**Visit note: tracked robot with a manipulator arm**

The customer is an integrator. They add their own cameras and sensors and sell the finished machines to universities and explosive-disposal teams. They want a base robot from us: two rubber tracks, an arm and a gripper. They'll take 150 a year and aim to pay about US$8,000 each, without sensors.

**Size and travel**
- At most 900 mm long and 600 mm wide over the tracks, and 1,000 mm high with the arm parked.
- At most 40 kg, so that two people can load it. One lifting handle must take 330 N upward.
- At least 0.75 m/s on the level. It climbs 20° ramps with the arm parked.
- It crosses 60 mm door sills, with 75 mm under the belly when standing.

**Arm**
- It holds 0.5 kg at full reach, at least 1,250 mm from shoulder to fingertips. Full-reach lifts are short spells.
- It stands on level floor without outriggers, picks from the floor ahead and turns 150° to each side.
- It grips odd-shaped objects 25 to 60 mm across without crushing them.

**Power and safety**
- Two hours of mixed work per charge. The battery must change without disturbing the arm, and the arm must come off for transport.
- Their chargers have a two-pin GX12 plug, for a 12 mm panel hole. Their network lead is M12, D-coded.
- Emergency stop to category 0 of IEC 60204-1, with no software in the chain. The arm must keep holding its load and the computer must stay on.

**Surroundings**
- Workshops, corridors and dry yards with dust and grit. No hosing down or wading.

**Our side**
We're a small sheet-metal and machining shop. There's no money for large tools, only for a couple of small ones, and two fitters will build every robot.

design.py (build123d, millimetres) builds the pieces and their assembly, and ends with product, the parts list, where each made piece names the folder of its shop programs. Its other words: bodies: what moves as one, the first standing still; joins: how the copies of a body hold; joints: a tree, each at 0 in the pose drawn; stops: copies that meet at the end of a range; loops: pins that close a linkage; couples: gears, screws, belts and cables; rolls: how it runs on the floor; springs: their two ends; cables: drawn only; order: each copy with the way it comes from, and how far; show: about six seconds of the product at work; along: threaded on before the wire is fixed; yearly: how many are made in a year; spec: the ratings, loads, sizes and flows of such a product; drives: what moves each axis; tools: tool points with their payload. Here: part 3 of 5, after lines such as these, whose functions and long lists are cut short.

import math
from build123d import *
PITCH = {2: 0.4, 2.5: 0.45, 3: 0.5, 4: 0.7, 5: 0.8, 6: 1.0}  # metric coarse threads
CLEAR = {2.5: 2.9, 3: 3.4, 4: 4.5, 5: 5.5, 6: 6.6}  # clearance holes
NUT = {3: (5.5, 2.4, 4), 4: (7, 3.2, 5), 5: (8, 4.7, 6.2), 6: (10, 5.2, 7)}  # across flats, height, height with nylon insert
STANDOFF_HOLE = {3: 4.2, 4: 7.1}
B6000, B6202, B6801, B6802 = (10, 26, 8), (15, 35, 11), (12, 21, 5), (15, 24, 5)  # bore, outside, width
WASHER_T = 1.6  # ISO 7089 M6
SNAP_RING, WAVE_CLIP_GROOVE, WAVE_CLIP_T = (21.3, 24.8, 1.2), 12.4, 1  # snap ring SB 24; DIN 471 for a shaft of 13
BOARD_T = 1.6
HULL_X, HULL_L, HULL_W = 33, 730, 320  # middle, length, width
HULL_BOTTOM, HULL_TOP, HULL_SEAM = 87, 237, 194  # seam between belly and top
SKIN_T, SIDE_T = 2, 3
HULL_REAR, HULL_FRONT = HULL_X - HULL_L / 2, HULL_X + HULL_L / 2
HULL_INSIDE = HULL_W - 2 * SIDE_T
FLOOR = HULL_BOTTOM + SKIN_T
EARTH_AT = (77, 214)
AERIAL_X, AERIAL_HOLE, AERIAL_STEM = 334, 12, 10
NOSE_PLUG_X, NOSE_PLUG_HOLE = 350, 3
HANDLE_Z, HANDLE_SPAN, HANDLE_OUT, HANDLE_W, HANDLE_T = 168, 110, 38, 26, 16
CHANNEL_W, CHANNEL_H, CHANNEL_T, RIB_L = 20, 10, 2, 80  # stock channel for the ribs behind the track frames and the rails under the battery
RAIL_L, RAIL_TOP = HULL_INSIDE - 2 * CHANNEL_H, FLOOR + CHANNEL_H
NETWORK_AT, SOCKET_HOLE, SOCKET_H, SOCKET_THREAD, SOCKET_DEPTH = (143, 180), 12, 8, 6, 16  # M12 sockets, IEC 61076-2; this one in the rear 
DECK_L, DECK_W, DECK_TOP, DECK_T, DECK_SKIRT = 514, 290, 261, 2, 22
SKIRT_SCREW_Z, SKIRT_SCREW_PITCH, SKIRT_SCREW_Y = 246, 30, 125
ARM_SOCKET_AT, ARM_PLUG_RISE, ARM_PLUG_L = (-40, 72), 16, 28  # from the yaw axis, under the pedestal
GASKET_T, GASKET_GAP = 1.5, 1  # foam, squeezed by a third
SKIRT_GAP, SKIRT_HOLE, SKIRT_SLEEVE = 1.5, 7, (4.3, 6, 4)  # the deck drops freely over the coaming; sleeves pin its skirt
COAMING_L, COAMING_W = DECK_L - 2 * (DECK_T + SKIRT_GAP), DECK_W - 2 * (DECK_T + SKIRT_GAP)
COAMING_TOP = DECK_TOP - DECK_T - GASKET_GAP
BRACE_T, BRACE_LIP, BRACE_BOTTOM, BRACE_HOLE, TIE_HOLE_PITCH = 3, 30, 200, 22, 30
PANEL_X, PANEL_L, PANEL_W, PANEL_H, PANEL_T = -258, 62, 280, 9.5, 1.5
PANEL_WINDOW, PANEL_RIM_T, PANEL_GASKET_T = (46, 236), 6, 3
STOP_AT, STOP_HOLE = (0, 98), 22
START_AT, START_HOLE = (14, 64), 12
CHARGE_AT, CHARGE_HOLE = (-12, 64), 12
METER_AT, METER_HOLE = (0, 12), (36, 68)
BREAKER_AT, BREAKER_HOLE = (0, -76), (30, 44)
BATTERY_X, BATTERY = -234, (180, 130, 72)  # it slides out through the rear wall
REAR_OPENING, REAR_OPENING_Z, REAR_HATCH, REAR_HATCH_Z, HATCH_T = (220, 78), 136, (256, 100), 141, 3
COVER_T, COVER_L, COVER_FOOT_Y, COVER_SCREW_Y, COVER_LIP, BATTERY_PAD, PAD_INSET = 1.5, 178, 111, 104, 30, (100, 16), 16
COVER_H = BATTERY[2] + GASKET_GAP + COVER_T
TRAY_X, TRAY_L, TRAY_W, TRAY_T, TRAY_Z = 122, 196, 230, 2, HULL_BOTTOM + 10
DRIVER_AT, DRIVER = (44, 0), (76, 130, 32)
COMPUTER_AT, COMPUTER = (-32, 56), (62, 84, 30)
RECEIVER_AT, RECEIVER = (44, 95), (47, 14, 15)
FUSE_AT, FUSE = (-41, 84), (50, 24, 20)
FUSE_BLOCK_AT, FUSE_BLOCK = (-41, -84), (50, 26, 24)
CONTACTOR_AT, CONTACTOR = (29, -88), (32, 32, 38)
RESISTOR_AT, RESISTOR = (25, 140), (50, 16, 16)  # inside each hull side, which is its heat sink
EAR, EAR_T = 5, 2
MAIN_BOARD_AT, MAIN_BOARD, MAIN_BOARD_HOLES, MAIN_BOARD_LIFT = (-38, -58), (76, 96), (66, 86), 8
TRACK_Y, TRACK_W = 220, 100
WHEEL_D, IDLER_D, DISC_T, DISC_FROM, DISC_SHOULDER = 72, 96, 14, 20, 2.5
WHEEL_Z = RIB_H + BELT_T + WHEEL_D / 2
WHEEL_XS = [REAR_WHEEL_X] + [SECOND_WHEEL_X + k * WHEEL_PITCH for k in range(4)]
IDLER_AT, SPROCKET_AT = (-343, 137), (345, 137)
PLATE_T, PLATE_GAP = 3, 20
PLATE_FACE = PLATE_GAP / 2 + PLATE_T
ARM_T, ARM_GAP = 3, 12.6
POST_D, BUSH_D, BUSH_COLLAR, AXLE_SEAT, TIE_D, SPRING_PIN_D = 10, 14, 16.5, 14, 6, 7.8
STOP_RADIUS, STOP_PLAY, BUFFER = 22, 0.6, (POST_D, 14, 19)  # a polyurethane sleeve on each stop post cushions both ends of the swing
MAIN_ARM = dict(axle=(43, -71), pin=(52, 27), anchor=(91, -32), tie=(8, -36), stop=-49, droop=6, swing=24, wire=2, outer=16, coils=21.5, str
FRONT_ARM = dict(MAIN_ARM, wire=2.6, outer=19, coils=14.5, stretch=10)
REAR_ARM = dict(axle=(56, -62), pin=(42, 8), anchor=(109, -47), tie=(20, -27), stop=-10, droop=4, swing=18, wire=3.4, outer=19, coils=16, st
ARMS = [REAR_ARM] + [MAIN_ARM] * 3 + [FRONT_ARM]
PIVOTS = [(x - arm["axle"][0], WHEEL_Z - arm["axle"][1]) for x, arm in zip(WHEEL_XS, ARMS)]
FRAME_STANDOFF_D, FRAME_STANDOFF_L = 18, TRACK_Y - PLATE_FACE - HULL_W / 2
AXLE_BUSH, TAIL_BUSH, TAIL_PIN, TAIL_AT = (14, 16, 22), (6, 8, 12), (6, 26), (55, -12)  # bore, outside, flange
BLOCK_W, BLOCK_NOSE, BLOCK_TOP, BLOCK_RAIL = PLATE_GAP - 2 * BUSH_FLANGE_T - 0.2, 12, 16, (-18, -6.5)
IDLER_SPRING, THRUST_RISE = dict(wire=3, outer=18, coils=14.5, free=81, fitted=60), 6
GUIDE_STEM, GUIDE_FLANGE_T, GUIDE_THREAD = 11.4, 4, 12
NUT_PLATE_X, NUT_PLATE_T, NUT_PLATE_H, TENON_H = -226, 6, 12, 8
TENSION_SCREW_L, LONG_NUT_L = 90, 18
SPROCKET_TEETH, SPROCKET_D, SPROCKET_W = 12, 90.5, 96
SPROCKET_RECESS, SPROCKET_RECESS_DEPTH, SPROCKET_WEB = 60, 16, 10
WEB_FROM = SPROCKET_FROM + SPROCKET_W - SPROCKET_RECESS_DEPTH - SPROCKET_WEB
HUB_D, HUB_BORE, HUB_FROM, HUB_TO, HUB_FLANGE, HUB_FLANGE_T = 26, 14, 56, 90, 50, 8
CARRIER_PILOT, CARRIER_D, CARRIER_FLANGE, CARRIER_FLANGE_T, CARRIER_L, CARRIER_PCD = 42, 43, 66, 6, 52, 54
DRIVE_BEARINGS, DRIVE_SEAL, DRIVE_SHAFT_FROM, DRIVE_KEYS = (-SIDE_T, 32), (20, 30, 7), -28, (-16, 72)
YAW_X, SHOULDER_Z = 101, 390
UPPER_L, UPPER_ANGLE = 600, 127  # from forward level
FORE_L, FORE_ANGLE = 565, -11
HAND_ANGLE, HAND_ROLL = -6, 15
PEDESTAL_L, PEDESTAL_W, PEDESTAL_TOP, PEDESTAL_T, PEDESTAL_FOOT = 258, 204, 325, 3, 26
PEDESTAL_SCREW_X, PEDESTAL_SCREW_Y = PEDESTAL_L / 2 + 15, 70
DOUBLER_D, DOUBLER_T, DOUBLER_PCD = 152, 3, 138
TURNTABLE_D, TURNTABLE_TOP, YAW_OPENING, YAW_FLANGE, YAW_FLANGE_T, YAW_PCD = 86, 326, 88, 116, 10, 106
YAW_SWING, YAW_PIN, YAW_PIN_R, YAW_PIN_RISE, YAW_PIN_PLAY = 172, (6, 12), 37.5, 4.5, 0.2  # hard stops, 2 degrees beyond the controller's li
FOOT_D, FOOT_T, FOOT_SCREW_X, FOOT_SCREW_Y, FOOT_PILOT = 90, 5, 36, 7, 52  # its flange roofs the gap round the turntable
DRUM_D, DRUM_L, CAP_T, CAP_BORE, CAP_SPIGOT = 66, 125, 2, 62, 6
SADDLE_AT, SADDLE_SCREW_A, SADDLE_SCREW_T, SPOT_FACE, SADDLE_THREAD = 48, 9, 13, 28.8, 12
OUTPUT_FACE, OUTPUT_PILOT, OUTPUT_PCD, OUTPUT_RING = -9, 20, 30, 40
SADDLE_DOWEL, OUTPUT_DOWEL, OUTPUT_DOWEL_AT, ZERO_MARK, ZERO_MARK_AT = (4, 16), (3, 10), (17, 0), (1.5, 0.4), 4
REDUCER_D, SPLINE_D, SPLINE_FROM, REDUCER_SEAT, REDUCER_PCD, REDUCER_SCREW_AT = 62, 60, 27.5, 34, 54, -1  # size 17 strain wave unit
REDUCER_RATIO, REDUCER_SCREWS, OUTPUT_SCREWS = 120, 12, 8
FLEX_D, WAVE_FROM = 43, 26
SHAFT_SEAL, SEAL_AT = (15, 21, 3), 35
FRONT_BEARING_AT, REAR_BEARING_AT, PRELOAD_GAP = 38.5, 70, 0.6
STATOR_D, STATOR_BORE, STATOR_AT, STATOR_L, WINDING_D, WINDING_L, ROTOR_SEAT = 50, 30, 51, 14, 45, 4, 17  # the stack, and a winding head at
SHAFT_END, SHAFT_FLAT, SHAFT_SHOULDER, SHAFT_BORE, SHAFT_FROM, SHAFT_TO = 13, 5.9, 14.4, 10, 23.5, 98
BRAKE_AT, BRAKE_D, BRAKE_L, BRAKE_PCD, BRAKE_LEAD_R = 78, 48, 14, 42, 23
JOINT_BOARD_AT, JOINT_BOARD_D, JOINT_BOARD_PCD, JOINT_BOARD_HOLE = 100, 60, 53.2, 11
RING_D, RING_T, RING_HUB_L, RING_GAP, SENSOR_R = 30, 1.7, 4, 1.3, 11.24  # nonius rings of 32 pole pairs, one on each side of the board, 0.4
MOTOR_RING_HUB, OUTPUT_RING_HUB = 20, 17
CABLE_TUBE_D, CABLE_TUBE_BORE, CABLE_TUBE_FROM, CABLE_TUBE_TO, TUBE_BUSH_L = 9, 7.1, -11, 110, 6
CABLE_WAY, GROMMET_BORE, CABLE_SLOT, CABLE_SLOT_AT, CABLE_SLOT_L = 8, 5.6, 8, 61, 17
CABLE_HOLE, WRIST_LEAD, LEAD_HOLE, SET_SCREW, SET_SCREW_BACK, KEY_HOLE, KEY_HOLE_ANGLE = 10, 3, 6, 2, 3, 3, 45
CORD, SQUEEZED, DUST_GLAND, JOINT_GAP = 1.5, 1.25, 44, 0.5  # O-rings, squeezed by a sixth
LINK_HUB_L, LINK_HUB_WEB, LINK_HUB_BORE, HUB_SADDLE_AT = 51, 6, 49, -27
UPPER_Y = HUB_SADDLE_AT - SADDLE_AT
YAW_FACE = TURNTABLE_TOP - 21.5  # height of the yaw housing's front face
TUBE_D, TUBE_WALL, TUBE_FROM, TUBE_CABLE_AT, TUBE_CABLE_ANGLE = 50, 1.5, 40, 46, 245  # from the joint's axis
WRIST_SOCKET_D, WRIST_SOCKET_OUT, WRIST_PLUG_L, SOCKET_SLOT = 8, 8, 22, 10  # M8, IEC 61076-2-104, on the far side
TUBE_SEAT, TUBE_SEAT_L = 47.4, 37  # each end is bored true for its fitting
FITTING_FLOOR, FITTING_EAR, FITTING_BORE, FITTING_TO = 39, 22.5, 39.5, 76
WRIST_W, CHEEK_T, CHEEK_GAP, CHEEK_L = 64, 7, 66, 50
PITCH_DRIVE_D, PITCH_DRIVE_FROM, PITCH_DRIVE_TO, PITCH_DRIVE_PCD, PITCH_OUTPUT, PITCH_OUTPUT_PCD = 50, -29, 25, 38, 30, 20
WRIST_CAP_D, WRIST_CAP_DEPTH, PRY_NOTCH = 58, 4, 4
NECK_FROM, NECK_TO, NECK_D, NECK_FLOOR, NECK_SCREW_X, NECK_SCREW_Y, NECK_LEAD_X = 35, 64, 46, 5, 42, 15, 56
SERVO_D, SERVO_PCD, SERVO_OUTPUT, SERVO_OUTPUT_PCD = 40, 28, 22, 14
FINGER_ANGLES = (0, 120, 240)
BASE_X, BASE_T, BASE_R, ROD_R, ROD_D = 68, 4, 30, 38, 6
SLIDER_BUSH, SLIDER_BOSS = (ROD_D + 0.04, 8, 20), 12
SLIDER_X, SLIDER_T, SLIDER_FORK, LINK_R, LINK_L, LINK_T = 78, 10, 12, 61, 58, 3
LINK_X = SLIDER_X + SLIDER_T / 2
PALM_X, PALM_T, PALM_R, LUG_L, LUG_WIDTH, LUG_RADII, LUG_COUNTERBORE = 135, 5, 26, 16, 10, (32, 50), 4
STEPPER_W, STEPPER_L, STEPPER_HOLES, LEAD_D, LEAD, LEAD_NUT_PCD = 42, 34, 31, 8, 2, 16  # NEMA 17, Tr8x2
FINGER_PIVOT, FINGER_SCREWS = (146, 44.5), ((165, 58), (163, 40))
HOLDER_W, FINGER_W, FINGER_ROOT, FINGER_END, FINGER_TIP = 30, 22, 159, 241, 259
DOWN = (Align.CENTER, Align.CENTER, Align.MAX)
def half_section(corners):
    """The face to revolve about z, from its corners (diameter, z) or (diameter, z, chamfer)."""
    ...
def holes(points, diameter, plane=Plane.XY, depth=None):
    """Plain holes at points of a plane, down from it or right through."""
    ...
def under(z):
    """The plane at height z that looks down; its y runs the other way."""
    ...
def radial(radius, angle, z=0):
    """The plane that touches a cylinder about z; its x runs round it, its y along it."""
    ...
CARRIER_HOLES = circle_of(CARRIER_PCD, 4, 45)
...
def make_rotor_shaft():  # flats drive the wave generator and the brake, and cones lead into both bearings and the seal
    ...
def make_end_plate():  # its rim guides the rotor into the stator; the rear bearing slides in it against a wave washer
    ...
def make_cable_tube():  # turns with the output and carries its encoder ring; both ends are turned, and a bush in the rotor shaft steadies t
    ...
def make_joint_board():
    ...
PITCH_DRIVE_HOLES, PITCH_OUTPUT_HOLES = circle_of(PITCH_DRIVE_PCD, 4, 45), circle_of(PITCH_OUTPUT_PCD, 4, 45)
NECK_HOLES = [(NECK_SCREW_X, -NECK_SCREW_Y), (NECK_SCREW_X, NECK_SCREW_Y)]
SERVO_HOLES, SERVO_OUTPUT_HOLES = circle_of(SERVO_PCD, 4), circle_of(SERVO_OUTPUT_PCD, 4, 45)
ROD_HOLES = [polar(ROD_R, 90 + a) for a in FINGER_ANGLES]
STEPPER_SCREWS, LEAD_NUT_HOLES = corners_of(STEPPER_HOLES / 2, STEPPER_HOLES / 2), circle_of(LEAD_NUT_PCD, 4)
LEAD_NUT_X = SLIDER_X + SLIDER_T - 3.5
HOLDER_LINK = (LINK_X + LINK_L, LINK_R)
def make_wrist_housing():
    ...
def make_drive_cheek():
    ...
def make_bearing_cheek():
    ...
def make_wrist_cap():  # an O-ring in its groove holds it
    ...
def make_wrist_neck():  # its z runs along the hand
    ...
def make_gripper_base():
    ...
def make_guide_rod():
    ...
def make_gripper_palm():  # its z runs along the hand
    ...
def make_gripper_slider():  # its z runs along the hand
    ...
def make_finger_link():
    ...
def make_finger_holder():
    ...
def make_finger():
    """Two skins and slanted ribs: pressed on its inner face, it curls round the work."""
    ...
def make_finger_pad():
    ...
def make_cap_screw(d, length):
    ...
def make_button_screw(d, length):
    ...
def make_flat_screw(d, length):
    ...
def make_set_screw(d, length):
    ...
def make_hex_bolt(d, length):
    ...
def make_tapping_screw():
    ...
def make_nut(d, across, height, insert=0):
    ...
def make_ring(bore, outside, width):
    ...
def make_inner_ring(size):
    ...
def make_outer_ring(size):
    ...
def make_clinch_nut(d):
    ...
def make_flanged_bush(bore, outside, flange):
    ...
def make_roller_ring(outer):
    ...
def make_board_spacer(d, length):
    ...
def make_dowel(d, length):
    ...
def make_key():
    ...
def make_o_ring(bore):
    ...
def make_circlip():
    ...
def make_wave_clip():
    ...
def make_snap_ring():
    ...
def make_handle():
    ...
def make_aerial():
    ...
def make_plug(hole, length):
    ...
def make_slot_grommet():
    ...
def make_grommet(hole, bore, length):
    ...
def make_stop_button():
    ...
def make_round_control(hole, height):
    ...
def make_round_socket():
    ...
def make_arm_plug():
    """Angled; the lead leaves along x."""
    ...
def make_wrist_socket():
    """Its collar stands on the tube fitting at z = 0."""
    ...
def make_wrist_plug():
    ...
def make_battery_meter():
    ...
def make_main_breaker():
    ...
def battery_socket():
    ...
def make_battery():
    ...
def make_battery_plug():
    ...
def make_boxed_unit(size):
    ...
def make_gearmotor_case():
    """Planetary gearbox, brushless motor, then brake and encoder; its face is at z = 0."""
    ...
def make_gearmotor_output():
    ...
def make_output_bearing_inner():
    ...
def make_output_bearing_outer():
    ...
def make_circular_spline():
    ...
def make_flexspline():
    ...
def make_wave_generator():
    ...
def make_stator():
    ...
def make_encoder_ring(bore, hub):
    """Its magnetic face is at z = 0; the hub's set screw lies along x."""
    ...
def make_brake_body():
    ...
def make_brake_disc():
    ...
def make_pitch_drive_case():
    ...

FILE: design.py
def make_pitch_drive_output():
    face = -CHEEK_GAP / 2
    with BuildPart() as output:
        revolve(half_section([(0, face - 2), (9.95, face - 2, 0.3), (9.95, face), (PITCH_OUTPUT, face), (PITCH_OUTPUT, PITCH_DRIVE_FROM + 5.9), (0, PITCH_DRIVE_FROM + 5.9)]), Axis.Z)
        holes(PITCH_OUTPUT_HOLES, 3, under(face), 7)
    return output.part


def make_servo_case():
    start = NECK_FROM + NECK_FLOOR
    with BuildPart() as case:
        revolve(half_section([(0, start), (SERVO_D, start, 0.5), (SERVO_D, NECK_TO, 0.5), (SERVO_OUTPUT + 0.1, NECK_TO), (SERVO_OUTPUT + 0.1, NECK_TO - 5), (0, NECK_TO - 5)]), Axis.Z)
        holes(SERVO_HOLES, 3, under(start), 7)
    return case.part


def make_servo_output():
    with BuildPart() as output:
        revolve(half_section([(0, NECK_TO - 4.9), (SERVO_OUTPUT, NECK_TO - 4.9), (SERVO_OUTPUT, BASE_X), (5.8, BASE_X), (5.8, BASE_X + 2, 0.3), (0, BASE_X + 2)]), Axis.Z)
        holes(SERVO_OUTPUT_HOLES, 3, Plane.XY.offset(BASE_X), 6)
    return output.part


def make_grip_motor():
    """Its back is at z = 0; the screw leaves toward -z."""
    with BuildPart() as motor:
        Box(STEPPER_W, STEPPER_W, STEPPER_L, align=DOWN)
        chamfer(motor.edges().filter_by(Axis.Z), 5)
        Cylinder(11, STEPPER_L + 2, align=DOWN)
        with Locations((0, STEPPER_W / 2, -STEPPER_L + 10)):
            Box(16, 18, 12)
        holes([(0, 0)], LEAD_D + 0.1, under(-STEPPER_L - 2), 30)
        holes(STEPPER_SCREWS, 3, Plane.XY, 6)
    return motor.part


def make_lead_screw():
    with BuildPart() as screw:
        revolve(half_section([(0, BASE_X + BASE_T + 3), (LEAD_D, BASE_X + BASE_T + 3, 0.5), (LEAD_D, PALM_X - 6.1), (0, PALM_X - 6.1)]), Axis.Z)
    return screw.part


def make_lead_nut():
    with BuildPart() as nut:
        revolve(half_section([(LEAD_D + 0.1, -6.5), (10.2, -6.5), (10.2, 0), (22, 0), (22, 3.5), (LEAD_D + 0.1, 3.5)]), Axis.Z)
        holes(LEAD_NUT_HOLES, CLEAR[3])
    return nut.part


# ---------------------------------------------------------------- places
def aim(angle):
    """A direction in the arm's plane, up from forward level."""
    return Vector(math.cos(math.radians(angle)), 0, math.sin(math.radians(angle)))


def frame(origin, x, z):
    return Plane(origin, x, z).location


def at_each(places, points, z=0, turn=Location()):
    return [place * Pos(*p, z) * turn for place in places for p in points]


RIGHT, LEFT, ABOVE, BELOW, AHEAD, BEHIND = (0, -1, 0), (0, 1, 0), (0, 0, 1), (0, 0, -1), (1, 0, 0), (-1, 0, 0)
ACROSS, FLIP, HALF_TURN, ALONG = Rot(90, 0, 0), Rot(180, 0, 0), Rot(0, 0, 180), Rot(0, 90, 0)
WORLD, ENDS = [Location()], [Location(), FLIP]

DECK_AT, PANEL_AT, TRAY_AT = Pos(HULL_X, 0, DECK_TOP), Pos(PANEL_X, 0, HULL_TOP + PANEL_H), Pos(TRAY_X, 0, TRAY_Z)
PEDESTAL_AT, BOARD_AT = Pos(YAW_X, 0, PEDESTAL_TOP), TRAY_AT * Pos(*MAIN_BOARD_AT, TRAY_T + MAIN_BOARD_LIFT)
SKIRT = [frame((HULL_X + x, way * DECK_W / 2, SKIRT_SCREW_Z), AHEAD, (0, way, 0)) for way in (-1, 1) for x in SKIRT_XS]
SKIRT += [frame((HULL_X + DECK_L / 2, y, SKIRT_SCREW_Z), LEFT, AHEAD) for y in SKIRT_YS]
BATTERY_AT, COVER_FEET = Pos(BATTERY_X, 0, RAIL_TOP), Pos(BATTERY_X, 0, RAIL_TOP + COVER_T)
BATTERY_TOP, BATTERY_PLUG_AT = BATTERY_AT * Pos(0, 0, BATTERY[2]), BATTERY_AT * battery_socket().location
BATTERY_PADS = [BATTERY_TOP * Pos(0, way * (BATTERY[1] / 2 - PAD_INSET), GASKET_GAP) * FLIP for way in (-1, 1)]
BATTERY_PADS += [BATTERY_TOP * radial(BATTERY[k % 2] / 2 + GASKET_GAP, 90 * k, -PAD_INSET).location * FLIP for k in (0, 1, 3)]
REAR_WALL, HATCH_BACK = (frame((x, 0, 0), LEFT, AHEAD) for x in (HULL_REAR, HULL_REAR - GASKET_GAP))  # both look into the hull
HANDLE_BACKS = [HATCH_BACK * Pos(0, HANDLE_Z), NOSE_SLOPE.location * Pos(0, 0, -SKIN_T - CHANNEL_T) * FLIP]  # hatch, nose
SOCKETS = [REAR_WALL * Pos(*NETWORK_AT) * FLIP, Pos(YAW_X, 0, DECK_TOP) * Pos(*ARM_SOCKET_AT)]  # network, arm
ARM_PLUG_AT, LID_AT = SOCKETS[1] * Pos(0, 0, SOCKET_H) * Rot(0, 0, -90), PEDESTAL_AT * LID_PLANE.location
RIBS = [Pos(x, way * HULL_INSIDE / 2, FLOOR + RIB_L / 2) * turn * Rot(0, 180 * (k == 0), 0) * Pos(0, 0, -RIB_L / 2)
        for way, turn in ((-1, Location()), (1, HALF_TURN)) for k, (x, z) in enumerate(PIVOTS)]
RESISTORS = [frame((RESISTOR_AT[0], way * HULL_INSIDE / 2, RESISTOR_AT[1]), AHEAD, (0, -way, 0)) for way in (-1, 1)]

TRACKS = [Pos(0, way * TRACK_Y, 0) * ACROSS for way in (-1, 1)]  # right, left
HULL_SIDES = [Pos(0, way * HULL_W / 2, 0) * ACROSS for way in (-1, 1)]
STATIONS = [(track * Pos(*pivot), arm) for track in TRACKS for pivot, arm in zip(PIVOTS, ARMS)]
MAIN_STATIONS, REAR_STATIONS = [place for place, arm in STATIONS if arm is not REAR_ARM], [place for place, arm in STATIONS if arm is REAR_ARM]
THRUSTS = [track * Pos(0, THRUST_Z) * ALONG for track in TRACKS]  # z runs forward along the idler's spring
OUTWARD_PIVOTS = [track * Pos(*pivot) * out for track, out in zip(TRACKS, ENDS) for pivot in PIVOTS]
AXLES = at_each(TRACKS, [(x, WHEEL_Z) for x in WHEEL_XS]) + at_each(TRACKS, [IDLER_AT])
AXLE_ENDS = [axle * end for axle in AXLES for end in ENDS]
DRIVES = [side * Pos(*SPROCKET_AT) * out for side, out in zip(HULL_SIDES, ENDS)]
FRONT_LINK = max(track_links(), key=lambda link: link.origin.X).origin - Vector(SPROCKET_AT)
SPROCKET_PHASE = math.degrees(math.atan2(FRONT_LINK.Y, FRONT_LINK.X)) % (360 / SPROCKET_TEETH)
SHAFTS = [drive * Rot(0, 0, way * SPROCKET_PHASE) for drive, way in zip(DRIVES, (1, -1))]


def spring_ends(arm):
    pin, anchor = Vector(arm["pin"]), Vector(arm["anchor"])
    way = (anchor - pin).normalized()
    crown = pin - way * (SPRING_PIN_D + arm["wire"]) / 2
    return crown, crown + way * spring_length(arm)


def spring_place(arm):
    start, end = spring_ends(arm)
    return frame(start, (end - start).cross(Vector(ABOVE)), end - start)


SHOULDER = Vector(YAW_X, 0, SHOULDER_Z)
ELBOW = SHOULDER + aim(UPPER_ANGLE) * UPPER_L
WRIST = ELBOW + aim(FORE_ANGLE) * FORE_L
FACE_Y, UPPER_PLANE = Vector(0, -SADDLE_AT, 0), Vector(0, UPPER_Y, 0)
MODULES = [frame((YAW_X, 0, YAW_FACE), BEHIND, BELOW), frame(SHOULDER + FACE_Y, BELOW, LEFT), frame(ELBOW + FACE_Y, aim(FORE_ANGLE), LEFT)]
OUTPUTS = [MODULES[0], frame(SHOULDER + FACE_Y, aim(UPPER_ANGLE), LEFT), frame(ELBOW + FACE_Y, -aim(UPPER_ANGLE), LEFT)]
CAPS = [m * Pos(0, 0, DRUM_L) for m in MODULES] + [o * Pos(0, 0, -LINK_HUB_L) * FLIP for o in OUTPUTS[1:]]
FITTINGS = [frame(joint, aim(angle + 90), aim(angle) * way) for joint, angle, way in (
    (SHOULDER + UPPER_PLANE, UPPER_ANGLE, -1), (ELBOW + UPPER_PLANE, UPPER_ANGLE, 1), (ELBOW, FORE_ANGLE, -1), (WRIST, FORE_ANGLE, 1))]
SADDLES = FITTINGS + [Pos(SHOULDER)]
TUBE_SCREWS = [fitting * radial(TUBE_D / 2, a, -z).location for fitting in FITTINGS for z, a in TUBE_HOLES]
MOTOR_RINGS = [m * Pos(0, 0, JOINT_BOARD_AT - RING_GAP) * FLIP for m in MODULES]
OUTPUT_RINGS = [m * Rot(0, 0, KEY_HOLE_ANGLE) * Pos(0, 0, BOARD_TOP + RING_GAP) for m in MODULES]
RING_SCREWS = [ring * radial(seat + 4, 0, RING_SCREW_AT).location for rings in zip(MOTOR_RINGS, OUTPUT_RINGS) for ring, seat in zip(rings, (SHAFT_FLAT, CABLE_TUBE_D / 2))]
KEY_HOLES = [m * radial(DRUM_D / 2, KEY_HOLE_ANGLE, KEY_HOLE_AT).location for m in MODULES]
SET_SCREWS = [cap * radial(DRUM_D / 2, a, -SET_SCREW_BACK).location for cap in CAPS for a in SIDE_ANGLES]
WRIST_AT, YOKE = frame(WRIST, -aim(FORE_ANGLE), LEFT), frame(WRIST, aim(HAND_ANGLE), RIGHT)
CHEEKS = [YOKE * end * Pos(0, 0, CHEEK_GAP / 2) for end in ENDS]
NECK, HAND = YOKE * ALONG, YOKE * Rot(HAND_ROLL, 0, 0) * ALONG
FINGERS = [YOKE * Rot(HAND_ROLL + a, 0, 0) for a in FINGER_ANGLES]
WRIST_SOCKET_AT = FITTINGS[3] * radial((TUBE_SEAT - 0.08) / 2, TUBE_CABLE_ANGLE, -TUBE_CABLE_AT).location
NECK_GROMMET_AT = NECK * radial(NECK_D / 2 - 0.5, 0, NECK_LEAD_X).location
HOLDER_PINS = [FINGER_PIVOT, *FINGER_SCREWS, HOLDER_LINK]

if __name__ == "__main__":
    def placed(piece, places):
        return [place * piece for place in places]

    assembly = Compound(children=[
        make_hull_belly(),  # Hull belly-1
        *placed(make_hull_side(), [HULL_SIDES[0] * Pos(0, 0, -SIDE_T), HULL_SIDES[1]]),  # Hull side
        *placed(make_side_rib(), RIBS),  # Side rib
        *placed(make_belly_rail(), [frame((x, -RAIL_L / 2, RAIL_TOP), AHEAD, LEFT) for x in RAIL_XS]),  # Belly rail
        NOSE_SLOPE.location * Pos(-HULL_INSIDE / 2, 0, -SKIN_T) * ALONG * Rot(0, 0, -90) * make_nose_rail(),  # Nose rail-1
        *placed(make_cross_brace(), [Pos(YAW_X + way * PEDESTAL_SCREW_X, 0) for way in (-1, 1)]),  # Cross brace
        make_hull_top(),  # Hull top-1
        Pos(PANEL_X, 0, HULL_TOP) * make_panel_rim(),  # Panel rim-1
        *placed(make_end_coaming(), [Pos(HULL_X, 0) * turn * Pos(COAMING_L / 2, 0) for turn in (Location(), HALF_TURN)]),  # End coaming
        *placed(make_side_coaming(), [Pos(HULL_X, 0) * turn * Pos(0, COAMING_W / 2) for turn in (HALF_TURN, Location())]),  # Side coaming
        *placed(make_clinch_nut(4), at_each([Pos(HULL_X, 0)], DECK_SCREWS, COAMING_TOP - SKIN_T, FLIP)),  # Deck nut
        *placed(make_clinch_nut(4), [s * Pos(0, 0, -DECK_T - SKIRT_GAP - SKIN_T) * FLIP for s in SKIRT]),  # Skirt nut
        *placed(make_clinch_nut(4), at_each([REAR_WALL], HATCH_SCREWS, SKIN_T)),  # Hatch nut
        *placed(make_clinch_nut(4), at_each(WORLD, COVER_SCREWS, RAIL_TOP - CHANNEL_T, FLIP)),  # Rail nut
        *placed(make_clinch_nut(6), at_each([Pos(YAW_X, 0)], PEDESTAL_SCREWS, DECK_TOP - DECK_T - BRACE_T, FLIP)),  # Brace nut
        *placed(make_ring(4, STANDOFF_HOLE[4], 10), at_each(WORLD, TRAY_SCREWS, HULL_BOTTOM)),  # Tray standoff
        *placed(make_ring(3, STANDOFF_HOLE[3], 10), at_each([Pos(PANEL_X, 0)], PANEL_SCREWS, HULL_TOP - SKIN_T)),  # Panel standoff
        *placed(make_ring(0, 3, 10), at_each(RESISTORS, ears_of(RESISTOR), -SIDE_T)),  # Resistor stud
        *placed(make_boxed_unit(RESISTOR), RESISTORS),  # Brake resistor
        *placed(make_nut(3, *NUT[3]), at_each(RESISTORS, ears_of(RESISTOR), EAR_T)),  # Resistor nut
        SOCKETS[0] * make_round_socket(),  # Network socket-1
        SOCKETS[1] * make_round_socket(),  # Arm socket-1
        *placed(make_nut(SOCKET_HOLE, 14, 3), [s * Pos(0, 0, -t) * FLIP for s, t in zip(SOCKETS, (SKIN_T, DECK_T))]),  # Socket nut
        *placed(make_handle(), [b * Pos(0, 0, -t) * FLIP for b, t in zip(HANDLE_BACKS, (HATCH_T, SKIN_T + CHANNEL_T))]),  # Handle
        *placed(make_ring(6.4, 12, WASHER_T), at_each(HANDLE_BACKS, HANDLE_HOLES)),  # Handle washer
        *placed(make_cap_screw(6, 16), at_each(HANDLE_BACKS, HANDLE_HOLES, WASHER_T)),  # Handle screw
        *placed(make_button_screw(4, 10), [side * Pos(*EARTH_AT) * out for side, out in zip(HULL_SIDES, ENDS)]),  # Earth screw
        *placed(make_nut(4, *NUT[4]), [side * Pos(*EARTH_AT) * out * Pos(0, 0, -SIDE_T) * FLIP for side, out in zip(HULL_SIDES, ENDS)]),  # Earth nut
        Pos(AERIAL_X, 0, HULL_TOP) * make_aerial(),  # Aerial-1
        Pos(AERIAL_X, 0, HULL_TOP - SKIN_T) * FLIP * make_nut(AERIAL_HOLE, 14, 3),  # Aerial nut-1
        Pos(NOSE_PLUG_X, 0, HULL_TOP) * make_plug(NOSE_PLUG_HOLE, SKIN_T),  # Nose plug-1

        *placed(make_gearmotor_case(), [d * Pos(0, 0, -SIDE_T) for d in DRIVES]),  # Gearmotor case
        *placed(make_gearmotor_output(), [s * Pos(0, 0, -SIDE_T) for s in SHAFTS]),  # Gearmotor output
        *placed(make_bearing_carrier(), DRIVES),  # Bearing carrier
        *placed(make_cap_screw(5, 20), at_each(DRIVES, CARRIER_HOLES, CARRIER_FLANGE_T)),  # Carrier screw
        *placed(make_outer_ring(B6202), [d * Pos(0, 0, z) for d in DRIVES for z in DRIVE_BEARINGS]),  # Drive bearing outer
        *placed(make_inner_ring(B6202), [d * Pos(0, 0, z) for d in DRIVES for z in DRIVE_BEARINGS]),  # Drive bearing inner
        *placed(make_ring(*DRIVE_SEAL), [d * Pos(0, 0, CARRIER_L - DRIVE_SEAL[2]) for d in DRIVES]),  # Drive seal
        *placed(make_drive_shaft(), SHAFTS),  # Drive shaft
        *placed(make_seal_sleeve(), SHAFTS),  # Seal sleeve
        *placed(make_key(), [s * radial(floor, 0, z).location for s in SHAFTS for z, floor in zip(DRIVE_KEYS, KEY_FLOORS)]),  # Key
        *placed(make_sprocket_hub(), SHAFTS),  # Sprocket hub
        *placed(make_ring(6.4, 18, WASHER_T), [s * Pos(0, 0, HUB_TO) for s in SHAFTS]),  # Hub washer
        *placed(make_button_screw(6, 12), [s * Pos(0, 0, HUB_TO + WASHER_T) for s in SHAFTS]),  # Hub screw
        *placed(make_sprocket(), SHAFTS),  # Sprocket
        *placed(make_button_screw(5, 16), at_each(SHAFTS, SPROCKET_HOLES, WEB_FROM + SPROCKET_WEB)),  # Sprocket screw

        *placed(make_side_plate(), [t * Pos(0, 0, z) for t in TRACKS for z in (PLATE_GAP / 2, -PLATE_FACE)]),  # Side plate
        *placed(make_plate_post(), at_each(TRACKS, POSTS)),  # Plate post
        *placed(make_ring(*BUFFER), at_each(TRACKS, STOP_POSTS, -BUFFER[2] / 2)),  # Stop buffer
        *placed(make_cap_screw(6, 10), [t * Pos(*p) * end * Pos(0, 0, PLATE_FACE) for t in TRACKS for end in ENDS for p in POSTS]),  # Post screw
        *placed(make_anchor_post(), at_each(TRACKS, ANCHOR_POSTS)),  # Anchor post
        *placed(make_cap_screw(5, 10), [t * Pos(*p) * end * Pos(0, 0, PLATE_FACE) for t in TRACKS for end in ENDS for p in ANCHOR_POSTS]),  # Anchor screw
        *placed(make_pivot_sleeve(), OUTWARD_PIVOTS),  # Pivot sleeve
        *placed(make_cap_screw(6, 40), [p * Pos(0, 0, PLATE_FACE) for p in OUTWARD_PIVOTS]),  # Pivot screw
        *placed(make_frame_standoff(), [p * Pos(0, 0, -PLATE_FACE - FRAME_STANDOFF_L) for p in OUTWARD_PIVOTS]),  # Frame standoff
        *placed(make_ring(6.4, 12, WASHER_T), [p * Pos(0, 0, HULL_INSIDE / 2 - CHANNEL_T - TRACK_Y) * FLIP for p in OUTWARD_PIVOTS]),  # Frame washer
        *placed(make_cap_screw(6, 20), [p * Pos(0, 0, HULL_INSIDE / 2 - CHANNEL_T - TRACK_Y - WASHER_T) * FLIP for p in OUTWARD_PIVOTS]),  # Frame screw
        *placed(make_swing_arm(), [s * Pos(0, 0, z) for s in MAIN_STATIONS for z in (ARM_GAP / 2, -ARM_GAP / 2 - ARM_T)]),  # Swing arm
        *placed(make_rear_swing_arm(), [s * Pos(0, 0, z) for s in REAR_STATIONS for z in (ARM_GAP / 2, -ARM_GAP / 2 - ARM_T)]),  # Rear swing arm
        *placed(make_pivot_bush(), [s for s, arm in STATIONS]),  # Pivot bush
        *placed(make_tie_pin(), [s * Pos(*arm["tie"]) for s, arm in STATIONS] + at_each(REAR_STATIONS, [REAR_ARM["pin"]])),  # Tie pin
        *placed(make_spring_pin(), at_each(MAIN_STATIONS, [MAIN_ARM["pin"]])),  # Spring pin
        *placed(make_cap_screw(5, 8), [s * Pos(*MAIN_ARM["pin"]) * end * Pos(0, 0, ARM_GAP / 2 + ARM_T) for s in MAIN_STATIONS for end in ENDS]),  # Spring pin screw
        *placed(make_suspension_spring(MAIN_ARM), [s * spring_place(arm) for s, arm in STATIONS if arm is MAIN_ARM]),  # Suspension spring
        *placed(make_suspension_spring(FRONT_ARM), [s * spring_place(arm) for s, arm in STATIONS if arm is FRONT_ARM]),  # Front spring
        *placed(make_suspension_spring(REAR_ARM), [s * spring_place(REAR_ARM) for s in REAR_STATIONS]),  # Rear spring
        *placed(make_wheel_axle(), AXLES[:10]),  # Wheel axle
        *placed(make_idler_axle(), AXLES[10:]),  # Idler axle
        *placed(make_road_wheel(), [e * Pos(0, 0, DISC_FROM) for e in AXLE_ENDS[:20]]),  # Road wheel
        *placed(make_idler_wheel(), [e * Pos(0, 0, DISC_FROM) for e in AXLE_ENDS[20:]]),  # Idler wheel
        *placed(make_outer_ring(B6000), [e * Pos(0, 0, WHEEL_BEARING_AT) for e in AXLE_ENDS]),  # Wheel bearing outer
        *placed(make_inner_ring(B6000), [e * Pos(0, 0, WHEEL_BEARING_AT) for e in AXLE_ENDS]),  # Wheel bearing inner
        *placed(make_circlip(), [e * Pos(0, 0, AXLE_END) for e in AXLE_ENDS]),  # Wheel circlip
        *placed(make_ring(6.4, 12, WASHER_T), [e * Pos(0, 0, AXLE_END) for e in AXLE_ENDS]),  # Wheel washer
        *placed(make_cap_screw(6, 12), [e * Pos(0, 0, AXLE_END + WASHER_T) for e in AXLE_ENDS]),  # Wheel screw
        *placed(make_tension_block(), AXLES[10:]),  # Tension block
        *placed(make_dowel(*TAIL_PIN), at_each(AXLES[10:], [TAIL_AT], -TAIL_PIN[1] / 2)),  # Tail pin
        *placed(make_flanged_bush(*AXLE_BUSH), [e * Pos(0, 0, BLOCK_W / 2) for e in AXLE_ENDS[20:]]),  # Axle bush
        *placed(make_flanged_bush(*TAIL_BUSH), [a * Pos(*TAIL_AT) * end * Pos(0, 0, BLOCK_W / 2) for a in AXLES[10:] for end in ENDS]),  # Tail bush
        *placed(make_idler_spring(), [t * Pos(0, 0, SPRING_SEAT_X - IDLER_SPRING["fitted"]) for t in THRUSTS]),  # Idler spring
        *placed(make_spring_guide(), [t * Pos(0, 0, SPRING_SEAT_X) for t in THRUSTS]),  # Spring guide
        *placed(make_nut_plate(), [t * frame((NUT_PLATE_X - NUT_PLATE_T / 2, THRUST_Z, 0), LEFT, AHEAD) for t in TRACKS]),  # Nut plate
        *placed(make_hex_bolt(6, TENSION_SCREW_L), [t * Pos(0, 0, SPRING_SEAT_X + GUIDE_FLANGE_T - GUIDE_THREAD + TENSION_SCREW_L) for t in THRUSTS]),  # Tension screw
        *placed(make_ring(6.4, 12, WASHER_T), [t * Pos(0, 0, LOCK_NUT_X - WASHER_T) for t in THRUSTS]),  # Tension washer
        *placed(make_nut(6, NUT[6][0], LONG_NUT_L), [t * Pos(0, 0, LOCK_NUT_X) for t in THRUSTS]),  # Tension nut
        *placed(make_track(), TRACKS),  # Track

        HATCH_BACK * Pos(0, 0, -HATCH_T) * make_battery_hatch(),  # Battery hatch-1
        HATCH_BACK * Pos(0, RAIL_TOP + BATTERY[2] / 2) * make_hatch_pad(),  # Hatch pad-1
        HATCH_BACK * make_hatch_gasket(),  # Hatch gasket-1
        *placed(make_ring(5.3, 10, GASKET_GAP), at_each([HATCH_BACK], HATCH_SCREWS)),  # Hatch stop
        *placed(make_button_screw(4, 10), at_each([HATCH_BACK], HATCH_SCREWS, -HATCH_T, FLIP)),  # Hatch screw
        BATTERY_AT * make_battery(),  # Battery-1
        BATTERY_PLUG_AT * make_battery_plug(),  # Battery plug-1
        *placed(make_battery_pad(), BATTERY_PADS),  # Battery pad
        BATTERY_AT * Pos(0, 0, COVER_H) * make_battery_cover(),  # Battery cover-1
        *placed(make_clinch_nut(3), at_each([BATTERY_AT], COVER_NUTS, 0, FLIP)),  # Cover nut
        *placed(make_cap_screw(4, 8), at_each(WORLD, COVER_SCREWS, RAIL_TOP + COVER_T)),  # Cover screw
        COVER_FEET * Pos(*FUSE_AT) * make_boxed_unit(FUSE),  # Fuse holder-1
        COVER_FEET * Pos(*FUSE_BLOCK_AT) * make_boxed_unit(FUSE_BLOCK),  # Fuse block-1
        COVER_FEET * Pos(*CONTACTOR_AT) * make_boxed_unit(CONTACTOR),  # Contactor-1
        TRAY_AT * make_electronics_tray(),  # Electronics tray-1
        *placed(make_clinch_nut(3), at_each([TRAY_AT], TRAY_NUTS, 0, FLIP)),  # Tray nut
        *placed(make_cap_screw(4, 10), at_each(WORLD, TRAY_SCREWS, TRAY_Z + TRAY_T)),  # Tray screw
        TRAY_AT * Pos(*DRIVER_AT, TRAY_T) * make_boxed_unit(DRIVER),  # Track driver-1
        TRAY_AT * Pos(*COMPUTER_AT, TRAY_T) * make_boxed_unit(COMPUTER),  # Computer-1
        TRAY_AT * Pos(*RECEIVER_AT, TRAY_T) * make_boxed_unit(RECEIVER),  # Radio receiver-1
        *placed(make_cap_screw(3, 6), at_each([TRAY_AT], BOX_SCREWS, TRAY_T + EAR_T) + at_each([COVER_FEET], COVER_NUTS, EAR_T)),  # Unit screw
        *placed(make_board_spacer(3, MAIN_BOARD_LIFT), at_each([BOARD_AT], MAIN_BOARD_SCREWS, -MAIN_BOARD_LIFT)),  # Main board spacer
        BOARD_AT * make_main_board(),  # Main board-1

        *placed(make_cap_screw(3, 6), at_each([BOARD_AT], MAIN_BOARD_SCREWS, BOARD_T)),  # Main board screw
        PANEL_AT * Pos(0, 0, -PANEL_T - PANEL_GASKET_T) * make_panel_gasket(),  # Panel gasket-1
        PANEL_AT * make_switch_panel(),  # Switch panel-1
        *placed(make_button_screw(3, 8), at_each([PANEL_AT], PANEL_SCREWS)),  # Panel screw
        PANEL_AT * Pos(*STOP_AT) * make_stop_button(),  # Stop button-1
        PANEL_AT * Pos(*STOP_AT, -PANEL_T) * FLIP * make_nut(STOP_HOLE, 26, 5),  # Stop nut-1
        PANEL_AT * Pos(*START_AT) * make_round_control(START_HOLE, 4),  # Start button-1
        PANEL_AT * Pos(*CHARGE_AT) * make_round_control(CHARGE_HOLE, 7),  # Charge socket-1
        *placed(make_nut(START_HOLE, 14, 3), at_each([PANEL_AT], [START_AT, CHARGE_AT], -PANEL_T, FLIP)),  # Panel nut
        PANEL_AT * Pos(*METER_AT) * make_battery_meter(),  # Battery meter-1
        PANEL_AT * Pos(*BREAKER_AT) * make_main_breaker(),  # Main breaker-1
        Pos(HULL_X, 0, COAMING_TOP) * make_deck_gasket(),  # Deck gasket-1
        *placed(make_ring(5.3, 10, GASKET_GAP), at_each([Pos(HULL_X, 0)], DECK_SCREWS, COAMING_TOP)),  # Gasket stop
        DECK_AT * make_deck(),  # Deck-1
        *placed(make_plug(CLEAR[6], DECK_T), at_each([DECK_AT], DECK_PLUGS)),  # Deck plug
        Pos(YAW_X, 0, DECK_TOP) * make_deck_collar(),  # Deck collar-1
        *placed(make_button_screw(4, 10), at_each([DECK_AT], DECK_SCREWS)),  # Deck screw
        *placed(make_ring(*SKIRT_SLEEVE), [s * Pos(0, 0, -DECK_T - SKIRT_GAP) for s in SKIRT]),  # Skirt sleeve
        *placed(make_button_screw(4, 10), [s * Pos(0, 0, SKIRT_SLEEVE[2] - DECK_T - SKIRT_GAP) for s in SKIRT]),  # Skirt screw

        PEDESTAL_AT * make_pedestal(),  # Pedestal-1
        *placed(make_clinch_nut(4), at_each([LID_AT], LID_SCREWS, -PEDESTAL_T, FLIP)),  # Lid nut
        LID_AT * make_pedestal_lid(),  # Pedestal lid-1
        *placed(make_button_screw(4, 10), at_each([LID_AT], LID_SCREWS, SKIN_T)),  # Lid screw
        ARM_PLUG_AT * make_arm_plug(),  # Arm plug-1
        *placed(make_button_screw(6, 16), at_each([Pos(YAW_X, 0)], PEDESTAL_SCREWS, DECK_TOP + PEDESTAL_T)),  # Pedestal screw
        PEDESTAL_AT * Pos(0, 0, -PEDESTAL_T - DOUBLER_T) * make_doubler_ring(),  # Doubler ring-1
        *placed(make_cap_screw(5, 16), at_each([PEDESTAL_AT], DOUBLER_HOLES)),  # Doubler screw
        *placed(make_nut(5, *NUT[5]), at_each([PEDESTAL_AT], DOUBLER_HOLES, -PEDESTAL_T - DOUBLER_T, FLIP)),  # Doubler nut
        *placed(make_button_screw(5, 16), at_each([PEDESTAL_AT], YAW_HOLES)),  # Yaw screw
        MODULES[0] * make_yaw_housing(),  # Yaw housing-1
        MODULES[0] * Pos(0, 0, YAW_FLANGE_AT) * make_roller_ring(outer=True),  # Yaw bearing outer-1
        MODULES[0] * Pos(0, 0, YAW_FLANGE_AT) * make_roller_ring(outer=False),  # Yaw bearing inner-1
        MODULES[0] * Pos(YAW_PIN_R, 0, -YAW_PIN_RISE) * make_dowel(*YAW_PIN),  # Yaw stop pin-1
        *placed(make_joint_housing(), MODULES[1:]),  # Joint housing
        *placed(make_ring(*SHAFT_SEAL), [m * Pos(0, 0, SEAL_AT) for m in MODULES]),  # Shaft seal
        *placed(make_outer_ring(B6802), [m * Pos(0, 0, z) for m in MODULES for z in (FRONT_BEARING_AT, REAR_BEARING_AT)]),  # Rotor bearing outer
        *placed(make_inner_ring(B6802), [m * Pos(0, 0, z) for m in MODULES for z in (FRONT_BEARING_AT, REAR_BEARING_AT)]),  # Rotor bearing inner
        *placed(make_snap_ring(), [m * Pos(0, 0, FRONT_BEARING_AT + B6802[2]) for m in MODULES]),  # Bearing snap ring
        *placed(make_stator(), [m * Pos(0, 0, STATOR_AT) for m in MODULES]),  # Stator
        *placed(make_ring(ROTOR_SEAT, STATOR_BORE - 0.8, STATOR_L), [m * Pos(0, 0, STATOR_AT) for m in MODULES]),  # Rotor
        *placed(make_rotor_shaft(), MODULES),  # Rotor shaft
        *placed(make_ring(CABLE_TUBE_D + 0.06, SHAFT_BORE + 0.04, TUBE_BUSH_L), [m * Pos(0, 0, SHAFT_TO - TUBE_BUSH_L) for m in MODULES]),  # Tube bush
        *placed(make_end_plate(), MODULES),  # End plate
        *placed(make_ring(19.7, 23.7, PRELOAD_GAP + 0.2), [m * Pos(0, 0, REAR_BEARING_AT + B6802[2] - 0.2) for m in MODULES]),  # Wave washer
        *placed(make_cap_screw(3, 12), at_each(MODULES, END_PLATE_HOLES, END_FLANGE_TO)),  # End plate screw
        *placed(make_brake_body(), [m * Pos(0, 0, BRAKE_AT) for m in MODULES]),  # Brake body
        *placed(make_brake_disc(), [m * Pos(0, 0, BRAKE_AT) for m in MODULES]),  # Brake disc
        *placed(make_cap_screw(2.5, 16), at_each(MODULES, BRAKE_HOLES, BRAKE_AT + BRAKE_L - 3)),  # Brake screw
        *placed(make_encoder_ring(SHAFT_END, MOTOR_RING_HUB), MOTOR_RINGS),  # Motor encoder ring
        *placed(make_circular_spline(), MODULES),  # Circular spline
        *placed(make_output_bearing_outer(), MODULES),  # Output bearing outer
        *placed(make_output_bearing_inner(), OUTPUTS),  # Output bearing inner
        *placed(make_flexspline(), OUTPUTS),  # Flexspline
        *placed(make_wave_generator(), [m * Pos(0, 0, WAVE_FROM) for m in MODULES]),  # Wave generator
        *placed(make_wave_clip(), [m * Pos(0, 0, WAVE_FROM - WAVE_CLIP_T) for m in MODULES]),  # Wave generator clip
        *placed(make_cap_screw(3, 40), at_each(MODULES, REDUCER_HOLES, REDUCER_SCREW_AT, FLIP)),  # Reducer screw
        *placed(make_dowel(*OUTPUT_DOWEL), at_each(OUTPUTS, [OUTPUT_DOWEL_AT], OUTPUT_FACE - OUTPUT_DOWEL[1] / 2)),  # Output dowel
        *placed(make_cable_tube(), OUTPUTS),  # Cable tube
        *placed(make_encoder_ring(CABLE_TUBE_D + 0.03, OUTPUT_RING_HUB), OUTPUT_RINGS),  # Output encoder ring
        *placed(make_set_screw(SET_SCREW, 4), RING_SCREWS),  # Ring set screw
        *placed(make_plug(KEY_HOLE, SKIN_T), KEY_HOLES),  # Drum plug
        *placed(make_board_spacer(2.5, JOINT_BOARD_AT - END_FLANGE_TO), at_each(MODULES, JOINT_BOARD_HOLES, END_FLANGE_TO)),  # Joint board spacer
        *placed(make_joint_board(), [m * Pos(0, 0, JOINT_BOARD_AT) for m in MODULES]),  # Joint board
        *placed(make_cap_screw(2.5, 6), at_each(MODULES, JOINT_BOARD_HOLES, BOARD_TOP)),  # Joint board screw
        *placed(make_o_ring(OUTPUT_RING), [o * Pos(0, 0, OUTPUT_FACE + SQUEEZED / 2) for o in OUTPUTS]),  # Dust ring
        *placed(make_joint_cap(), CAPS),  # Joint cap
        *placed(make_set_screw(SET_SCREW, 4), SET_SCREWS),  # Cap set screw
        OUTPUTS[0] * make_turntable(),  # Turntable-1
        *placed(make_link_hub(), OUTPUTS[1:]),  # Link hub
        MODULES[0] * radial(DRUM_D / 2, 0, YAW_INLET_AT).location * make_grommet(CABLE_WAY, GROMMET_BORE, 2),  # Inlet grommet-1
        *placed(make_grommet(CABLE_WAY, GROMMET_BORE, 10), [o * radial(LINK_HUB_BORE / 2 - 0.5, 0, HUB_SADDLE_AT).location * FLIP for o in OUTPUTS[1:]]),  # Hub grommet
        *placed(make_slot_grommet(), [m * radial(CAP_BORE / 2, 0, CABLE_SLOT_AT).location for m in MODULES[1:]]),  # Slot grommet
        *placed(make_cap_screw(5, 14), at_each(OUTPUTS, OUTPUT_HOLES, OUTPUT_FACE - LINK_HUB_WEB, FLIP)),  # Output screw
        Pos(SHOULDER) * make_shoulder_foot(),  # Shoulder foot-1
        *placed(make_cap_screw(4, 12), at_each([Pos(YAW_X, 0)], FOOT_HOLES, TURNTABLE_TOP + FOOT_T)),  # Foot screw
        *placed(make_tube_fitting(), FITTINGS),  # Tube fitting
        *placed(make_dowel(*SADDLE_DOWEL), at_each(SADDLES, SADDLE_DOWELS, -FITTING_FLOOR)),  # Saddle dowel
        *placed(make_cap_screw(4, 16), at_each(SADDLES, SADDLE_HOLES, -FITTING_FLOOR, FLIP)),  # Saddle screw
        FITTINGS[0] * FLIP * make_upper_arm_tube(),  # Upper arm tube-1
        FITTINGS[2] * FLIP * make_forearm_tube(),  # Forearm tube-1
        *placed(make_button_screw(3, 5), TUBE_SCREWS),  # Tube screw

        WRIST_AT * make_wrist_housing(),  # Wrist housing-1
        WRIST_AT * make_pitch_drive_case(),  # Pitch drive case-1
        YOKE * FLIP * make_pitch_drive_output(),  # Pitch drive output-1
        *placed(make_cap_screw(3, 10), at_each([WRIST_AT], PITCH_DRIVE_HOLES, WRIST_W / 2 - 3.5)),  # Pitch drive screw
        CHEEKS[1] * make_inner_ring(B6801),  # Wrist bearing inner-1
        CHEEKS[1] * make_outer_ring(B6801),  # Wrist bearing outer-1
        CHEEKS[0] * make_drive_cheek(),  # Drive cheek-1
        CHEEKS[1] * make_bearing_cheek(),  # Bearing cheek-1
        *placed(make_button_screw(3, 8), at_each(CHEEKS[:1], PITCH_OUTPUT_HOLES, CHEEK_T - WRIST_CAP_DEPTH)),  # Cheek hub screw
        CHEEKS[0] * Pos(0, 0, CHEEK_T) * make_wrist_cap(),  # Wrist cap-1
        CHEEKS[0] * Pos(0, 0, CHEEK_T - WRIST_CAP_DEPTH / 2) * make_o_ring(WRIST_CAP_D - 2 * SQUEEZED),  # Cap ring-1
        *placed(make_flat_screw(4, 14), at_each(CHEEKS, NECK_HOLES, CHEEK_T)),  # Cheek screw
        NECK * make_wrist_neck(),  # Wrist neck-1
        WRIST_SOCKET_AT * make_wrist_socket(),  # Wrist socket-1
        WRIST_SOCKET_AT * Pos(0, 0, WRIST_SOCKET_OUT) * make_wrist_plug(),  # Wrist plug-1
        NECK_GROMMET_AT * make_grommet(LEAD_HOLE, WRIST_LEAD + 0.1, 2.2),  # Neck grommet-1
        NECK * make_servo_case(),  # Roll servo case-1
        HAND * make_servo_output(),  # Roll servo output-1
        *placed(make_button_screw(3, 10), at_each([NECK], SERVO_HOLES, NECK_FROM, FLIP)),  # Servo screw
        HAND * Pos(0, 0, BASE_X) * make_gripper_base(),  # Gripper base-1
        *placed(make_button_screw(3, 8), at_each([HAND], SERVO_OUTPUT_HOLES, BASE_X + BASE_T)),  # Base screw
        *placed(make_guide_rod(), at_each([HAND], ROD_HOLES)),  # Guide rod
        *placed(make_cap_screw(3, 10), at_each([HAND], ROD_HOLES, BASE_X, FLIP)),  # Rod screw
        HAND * Pos(0, 0, PALM_X) * make_gripper_palm(),  # Gripper palm-1
        *placed(make_cap_screw(3, 16), at_each([HAND], ROD_HOLES, PALM_X + LUG_L - LUG_COUNTERBORE)),  # Palm screw
        HAND * Pos(0, 0, PALM_X) * make_grip_motor(),  # Grip motor-1
        *placed(make_button_screw(3, 10), at_each([HAND], STEPPER_SCREWS, PALM_X + PALM_T)),  # Grip motor screw
        HAND * make_lead_screw(),  # Lead screw-1
        HAND * Pos(0, 0, LEAD_NUT_X) * make_lead_nut(),  # Lead nut-1
        HAND * Pos(0, 0, SLIDER_X) * make_gripper_slider(),  # Gripper slider-1
        *placed(make_ring(*SLIDER_BUSH), at_each([HAND], ROD_HOLES, SLIDER_X)),  # Slider bush
        *placed(make_tapping_screw(), at_each([HAND], LEAD_NUT_HOLES, SLIDER_X + SLIDER_T)),  # Lead nut screw
        *placed(make_finger_link(), at_each(FINGERS, [(LINK_X, LINK_R)], -LINK_T / 2)),  # Finger link
        *placed(make_button_screw(3, 16), at_each(FINGERS, [(LINK_X, LINK_R)], SLIDER_FORK / 2)),  # Link screw
        *placed(make_nut(3, *NUT[3]), at_each(FINGERS, [(LINK_X, LINK_R)], -SLIDER_FORK / 2, FLIP)),  # Link nut
        *placed(make_finger_holder(), FINGERS),  # Finger holder
        *placed(make_button_screw(3, 35), at_each(FINGERS, HOLDER_PINS, HOLDER_W / 2)),  # Holder screw
        *placed(make_nut(3, *NUT[3]), at_each(FINGERS, HOLDER_PINS, -HOLDER_W / 2, FLIP)),  # Holder nut
        *placed(make_finger(), FINGERS),  # Finger
        *placed(make_finger_pad(), FINGERS),  # Finger pad
    ])


# ---------------------------------------------------------------- product
def lot(name, k, count=1):
    """The copies of a piece in the k-th set (from 0) that has this many of them."""
    return [f"{name}-{k * count + n + 1}" for n in range(count)]


def one(name, k=0):
    return f"{name}-{k + 1}"


def spot(place, x=0, y=0, z=0):
    return [round(v, 3) for v in (place * Pos(x, y, z)).position]


def way_of(place, x=0, y=0, z=1):
    return [round(v, 6) for v in (place * Pos(x, y, z)).position - place.position]


def put(copies, way=None, travel=60):
    step = {"put": [copies] if isinstance(copies, str) else copies}
    return {**step, "from": list(way), "travel": travel} if way else step


def put_through(copies, *moves):
    """Through the hull's top opening: the moves from their place outward, then straight up."""
    return {"put": [copies] if isinstance(copies, str) else copies, "path": [*[list(m) for m in moves], [0, 0, 200]]}


def group(name, *steps):
    return {"group": name, "steps": list(steps)}


def back(way):
    return [-v for v in way]


def made(name, material, finish, **more):
    return {name: {"folder": name.lower().replace(" ", "_"), "material": material, "finish": finish, **more}}


def bought(name, what, finish=None, **more):
    return {name: {"bought": what, **({"finish": finish} if finish else {}), **more}}


def threads(points, d, start, end, male=False, pitch=None):
    return [{"male": male, "d": d, "pitch": pitch or PITCH[d], "from": [*p, start], "to": [*p, end]} for p in points]


def ring_thread(bore, hub):
    return [{"male": False, "d": SET_SCREW, "pitch": PITCH[SET_SCREW], "from": [hub / 2, 0, RING_SCREW_AT], "to": [bore / 2, 0, RING_SCREW_AT]}]


SHEET, BAR, STRONG, STAINLESS = "aluminium 5052-H32", "aluminium 6061-T6", "aluminium 7075-T6", "stainless steel 303"
POWDER, ANODISED, BLACK, BRIGHT, WHEEL_GREY = "#1c1c1e paint", "#202124 anodised aluminium", "blackened steel", "#d6d4cc stainless steel", "#2c2f33 plastic"
REDUCER = f"strain wave reducer unit, size 17 high-torque set in a light case, {REDUCER_RATIO}:1, 31 N m at 2000 rpm, 51 N m mean at most, 70 N m peak, with a sealed crossed roller bearing for 64 N m"
FRAMELESS = "frameless brushless motor 50x14, 24 V 100 W, 0.13 N m/A, 0.54 N m rated, 1.75 N m peak"
GEARMOTOR = "gear motor 62 mm with planetary gears, brushless 24 V 200 W 3000 rpm, 17:1, keyed hollow output, brake and encoder"
PITCH_DRIVE = "planetary joint actuator 50 mm, 24 V 30 W, 36:1, with spring-applied brake holding 4 N m, driver and output encoder, CAN"
SERVO = "round bus servo 40 mm, 24 V 15 W, 300:1, 2 N m, with encoder and slip ring, CAN"
STEPPER = "stepper motor NEMA 17, 24 V 1 A 0.22 N m, with CAN driver, lead screw Tr8x2 and nut"
BRAKE = "spring-applied brake 48 x 14, 24 V 7 W, 0.45 N m"
ROLLER_RING = "thin crossed roller bearing 80x96x8, sealed on both sides, greased, 490 N m static"
SOCKET = "M12 panel socket, {}, with an M12x1 stem and litz wires"
SOCKET_THREADS = threads([(0, 0)], SOCKET_HOLE, 0, -10, True, 1) + threads([(0, 0)], SOCKET_HOLE, SOCKET_H, SOCKET_H - SOCKET_THREAD - 1, False, 1)
RING = "magnetic nonius encoder ring 30 mm, 32 pole pairs, on a steel hub, bore {} mm"

pieces = {
    **made("Hull belly", SHEET, POWDER), **made("Hull side", SHEET, POWDER), **made("Hull top", SHEET, POWDER), **made("Cross brace", SHEET, POWDER),
    **made("End coaming", SHEET, POWDER), **made("Side coaming", SHEET, POWDER), **made("Deck", SHEET, POWDER), **made("Deck gasket", "foam", "black foam"),
    **made("Panel rim", SHEET, POWDER), **made("Deck collar", "rubber NBR", "black rubber"), **made("Panel gasket", "foam", "black foam"), **made("Battery pad", "foam", "black foam"),
    **made("Switch panel", SHEET, "#c9c8c0 paint"), **made("Battery cover", SHEET, "aluminium"), **made("Electronics tray", SHEET, "aluminium"),
    **made("Battery hatch", BAR, POWDER), **made("Hatch gasket", "foam", "black foam"), **made("Hatch pad", "foam", "black foam"),
    **made("Side rib", BAR, POWDER), **made("Belly rail", BAR, POWDER), **made("Nose rail", BAR, POWDER), **made("Pedestal lid", SHEET, POWDER),
    **made("Main board", "FR4", "green"), **made("Joint board", "FR4", "green"),
    **made("Bearing carrier", BAR, ANODISED), **made("Drive shaft", STAINLESS, BRIGHT), **made("Seal sleeve", STAINLESS, BRIGHT), **made("Sprocket hub", BAR, ANODISED), **made("Sprocket", "acetal (POM)", WHEEL_GREY),
    **made("Side plate", BAR, ANODISED), **made("Swing arm", BAR, ANODISED), **made("Rear swing arm", BAR, ANODISED),
    **made("Plate post", STAINLESS, BRIGHT), **made("Anchor post", STAINLESS, BRIGHT), **made("Pivot sleeve", STAINLESS, BRIGHT), **made("Frame standoff", BAR, ANODISED), **made("Pivot bush", "phosphor bronze", "bronze"),
    **made("Tie pin", STAINLESS, BRIGHT), **made("Spring pin", STAINLESS, BRIGHT), **made("Suspension spring", "spring steel", "#d6d4cc zinc steel"), **made("Rear spring", "spring steel", "#d6d4cc zinc steel"),
    **made("Wheel axle", STRONG, "aluminium"), **made("Idler axle", STRONG, "aluminium"), **made("Road wheel", "acetal (POM)", WHEEL_GREY), **made("Idler wheel", "acetal (POM)", WHEEL_GREY),
    **made("Front spring", "spring steel", "#d6d4cc zinc steel"), **made("Idler spring", "spring steel", BLACK), **made("Spring guide", BAR, ANODISED),
    **made("Tension block", BAR, ANODISED), **made("Nut plate", "mild steel S235", BLACK),
    **made("Pedestal", SHEET, POWDER), **made("Doubler ring", BAR, "aluminium"), **made("Yaw housing", BAR, ANODISED), **made("Joint housing", BAR, ANODISED),
    **made("Rotor shaft", STAINLESS, BRIGHT), **made("End plate", BAR, "aluminium"), **made("Cable tube", BAR, "aluminium"), **made("Joint cap", BAR, ANODISED),
    **made("Turntable", BAR, ANODISED), **made("Link hub", BAR, ANODISED), **made("Shoulder foot", BAR, ANODISED), **made("Tube fitting", BAR, ANODISED),
    **made("Upper arm tube", BAR, ANODISED), **made("Forearm tube", BAR, ANODISED),
    **made("Wrist housing", BAR, ANODISED), **made("Drive cheek", BAR, ANODISED), **made("Bearing cheek", BAR, ANODISED), **made("Wrist cap", BAR, ANODISED), **made("Wrist neck", BAR, ANODISED),
    **made("Gripper base", BAR, ANODISED), **made("Guide rod", "free-cutting steel 11SMnPb30", BLACK),
    **made("Gripper palm", BAR, ANODISED), **made("Gripper slider", "PA12", "black plastic"), **made("Finger link", "mild steel S235", BLACK),
    **made("Finger holder", "PA12", "#26282a plastic"), **made("Finger", "TPU", "#45b5c4 plastic"), **made("Finger pad", "rubber NBR", "#b5182b rubber"),

    **bought("Track", "corded rubber track 100 x 25 x 69 links", "#232323 rubber", material="rubber NR", grams=1450),
    **bought("Gearmotor case", GEARMOTOR, "black paint", material="steel", grams=1800, threads=threads(CARRIER_HOLES, 5, 0, -13)),
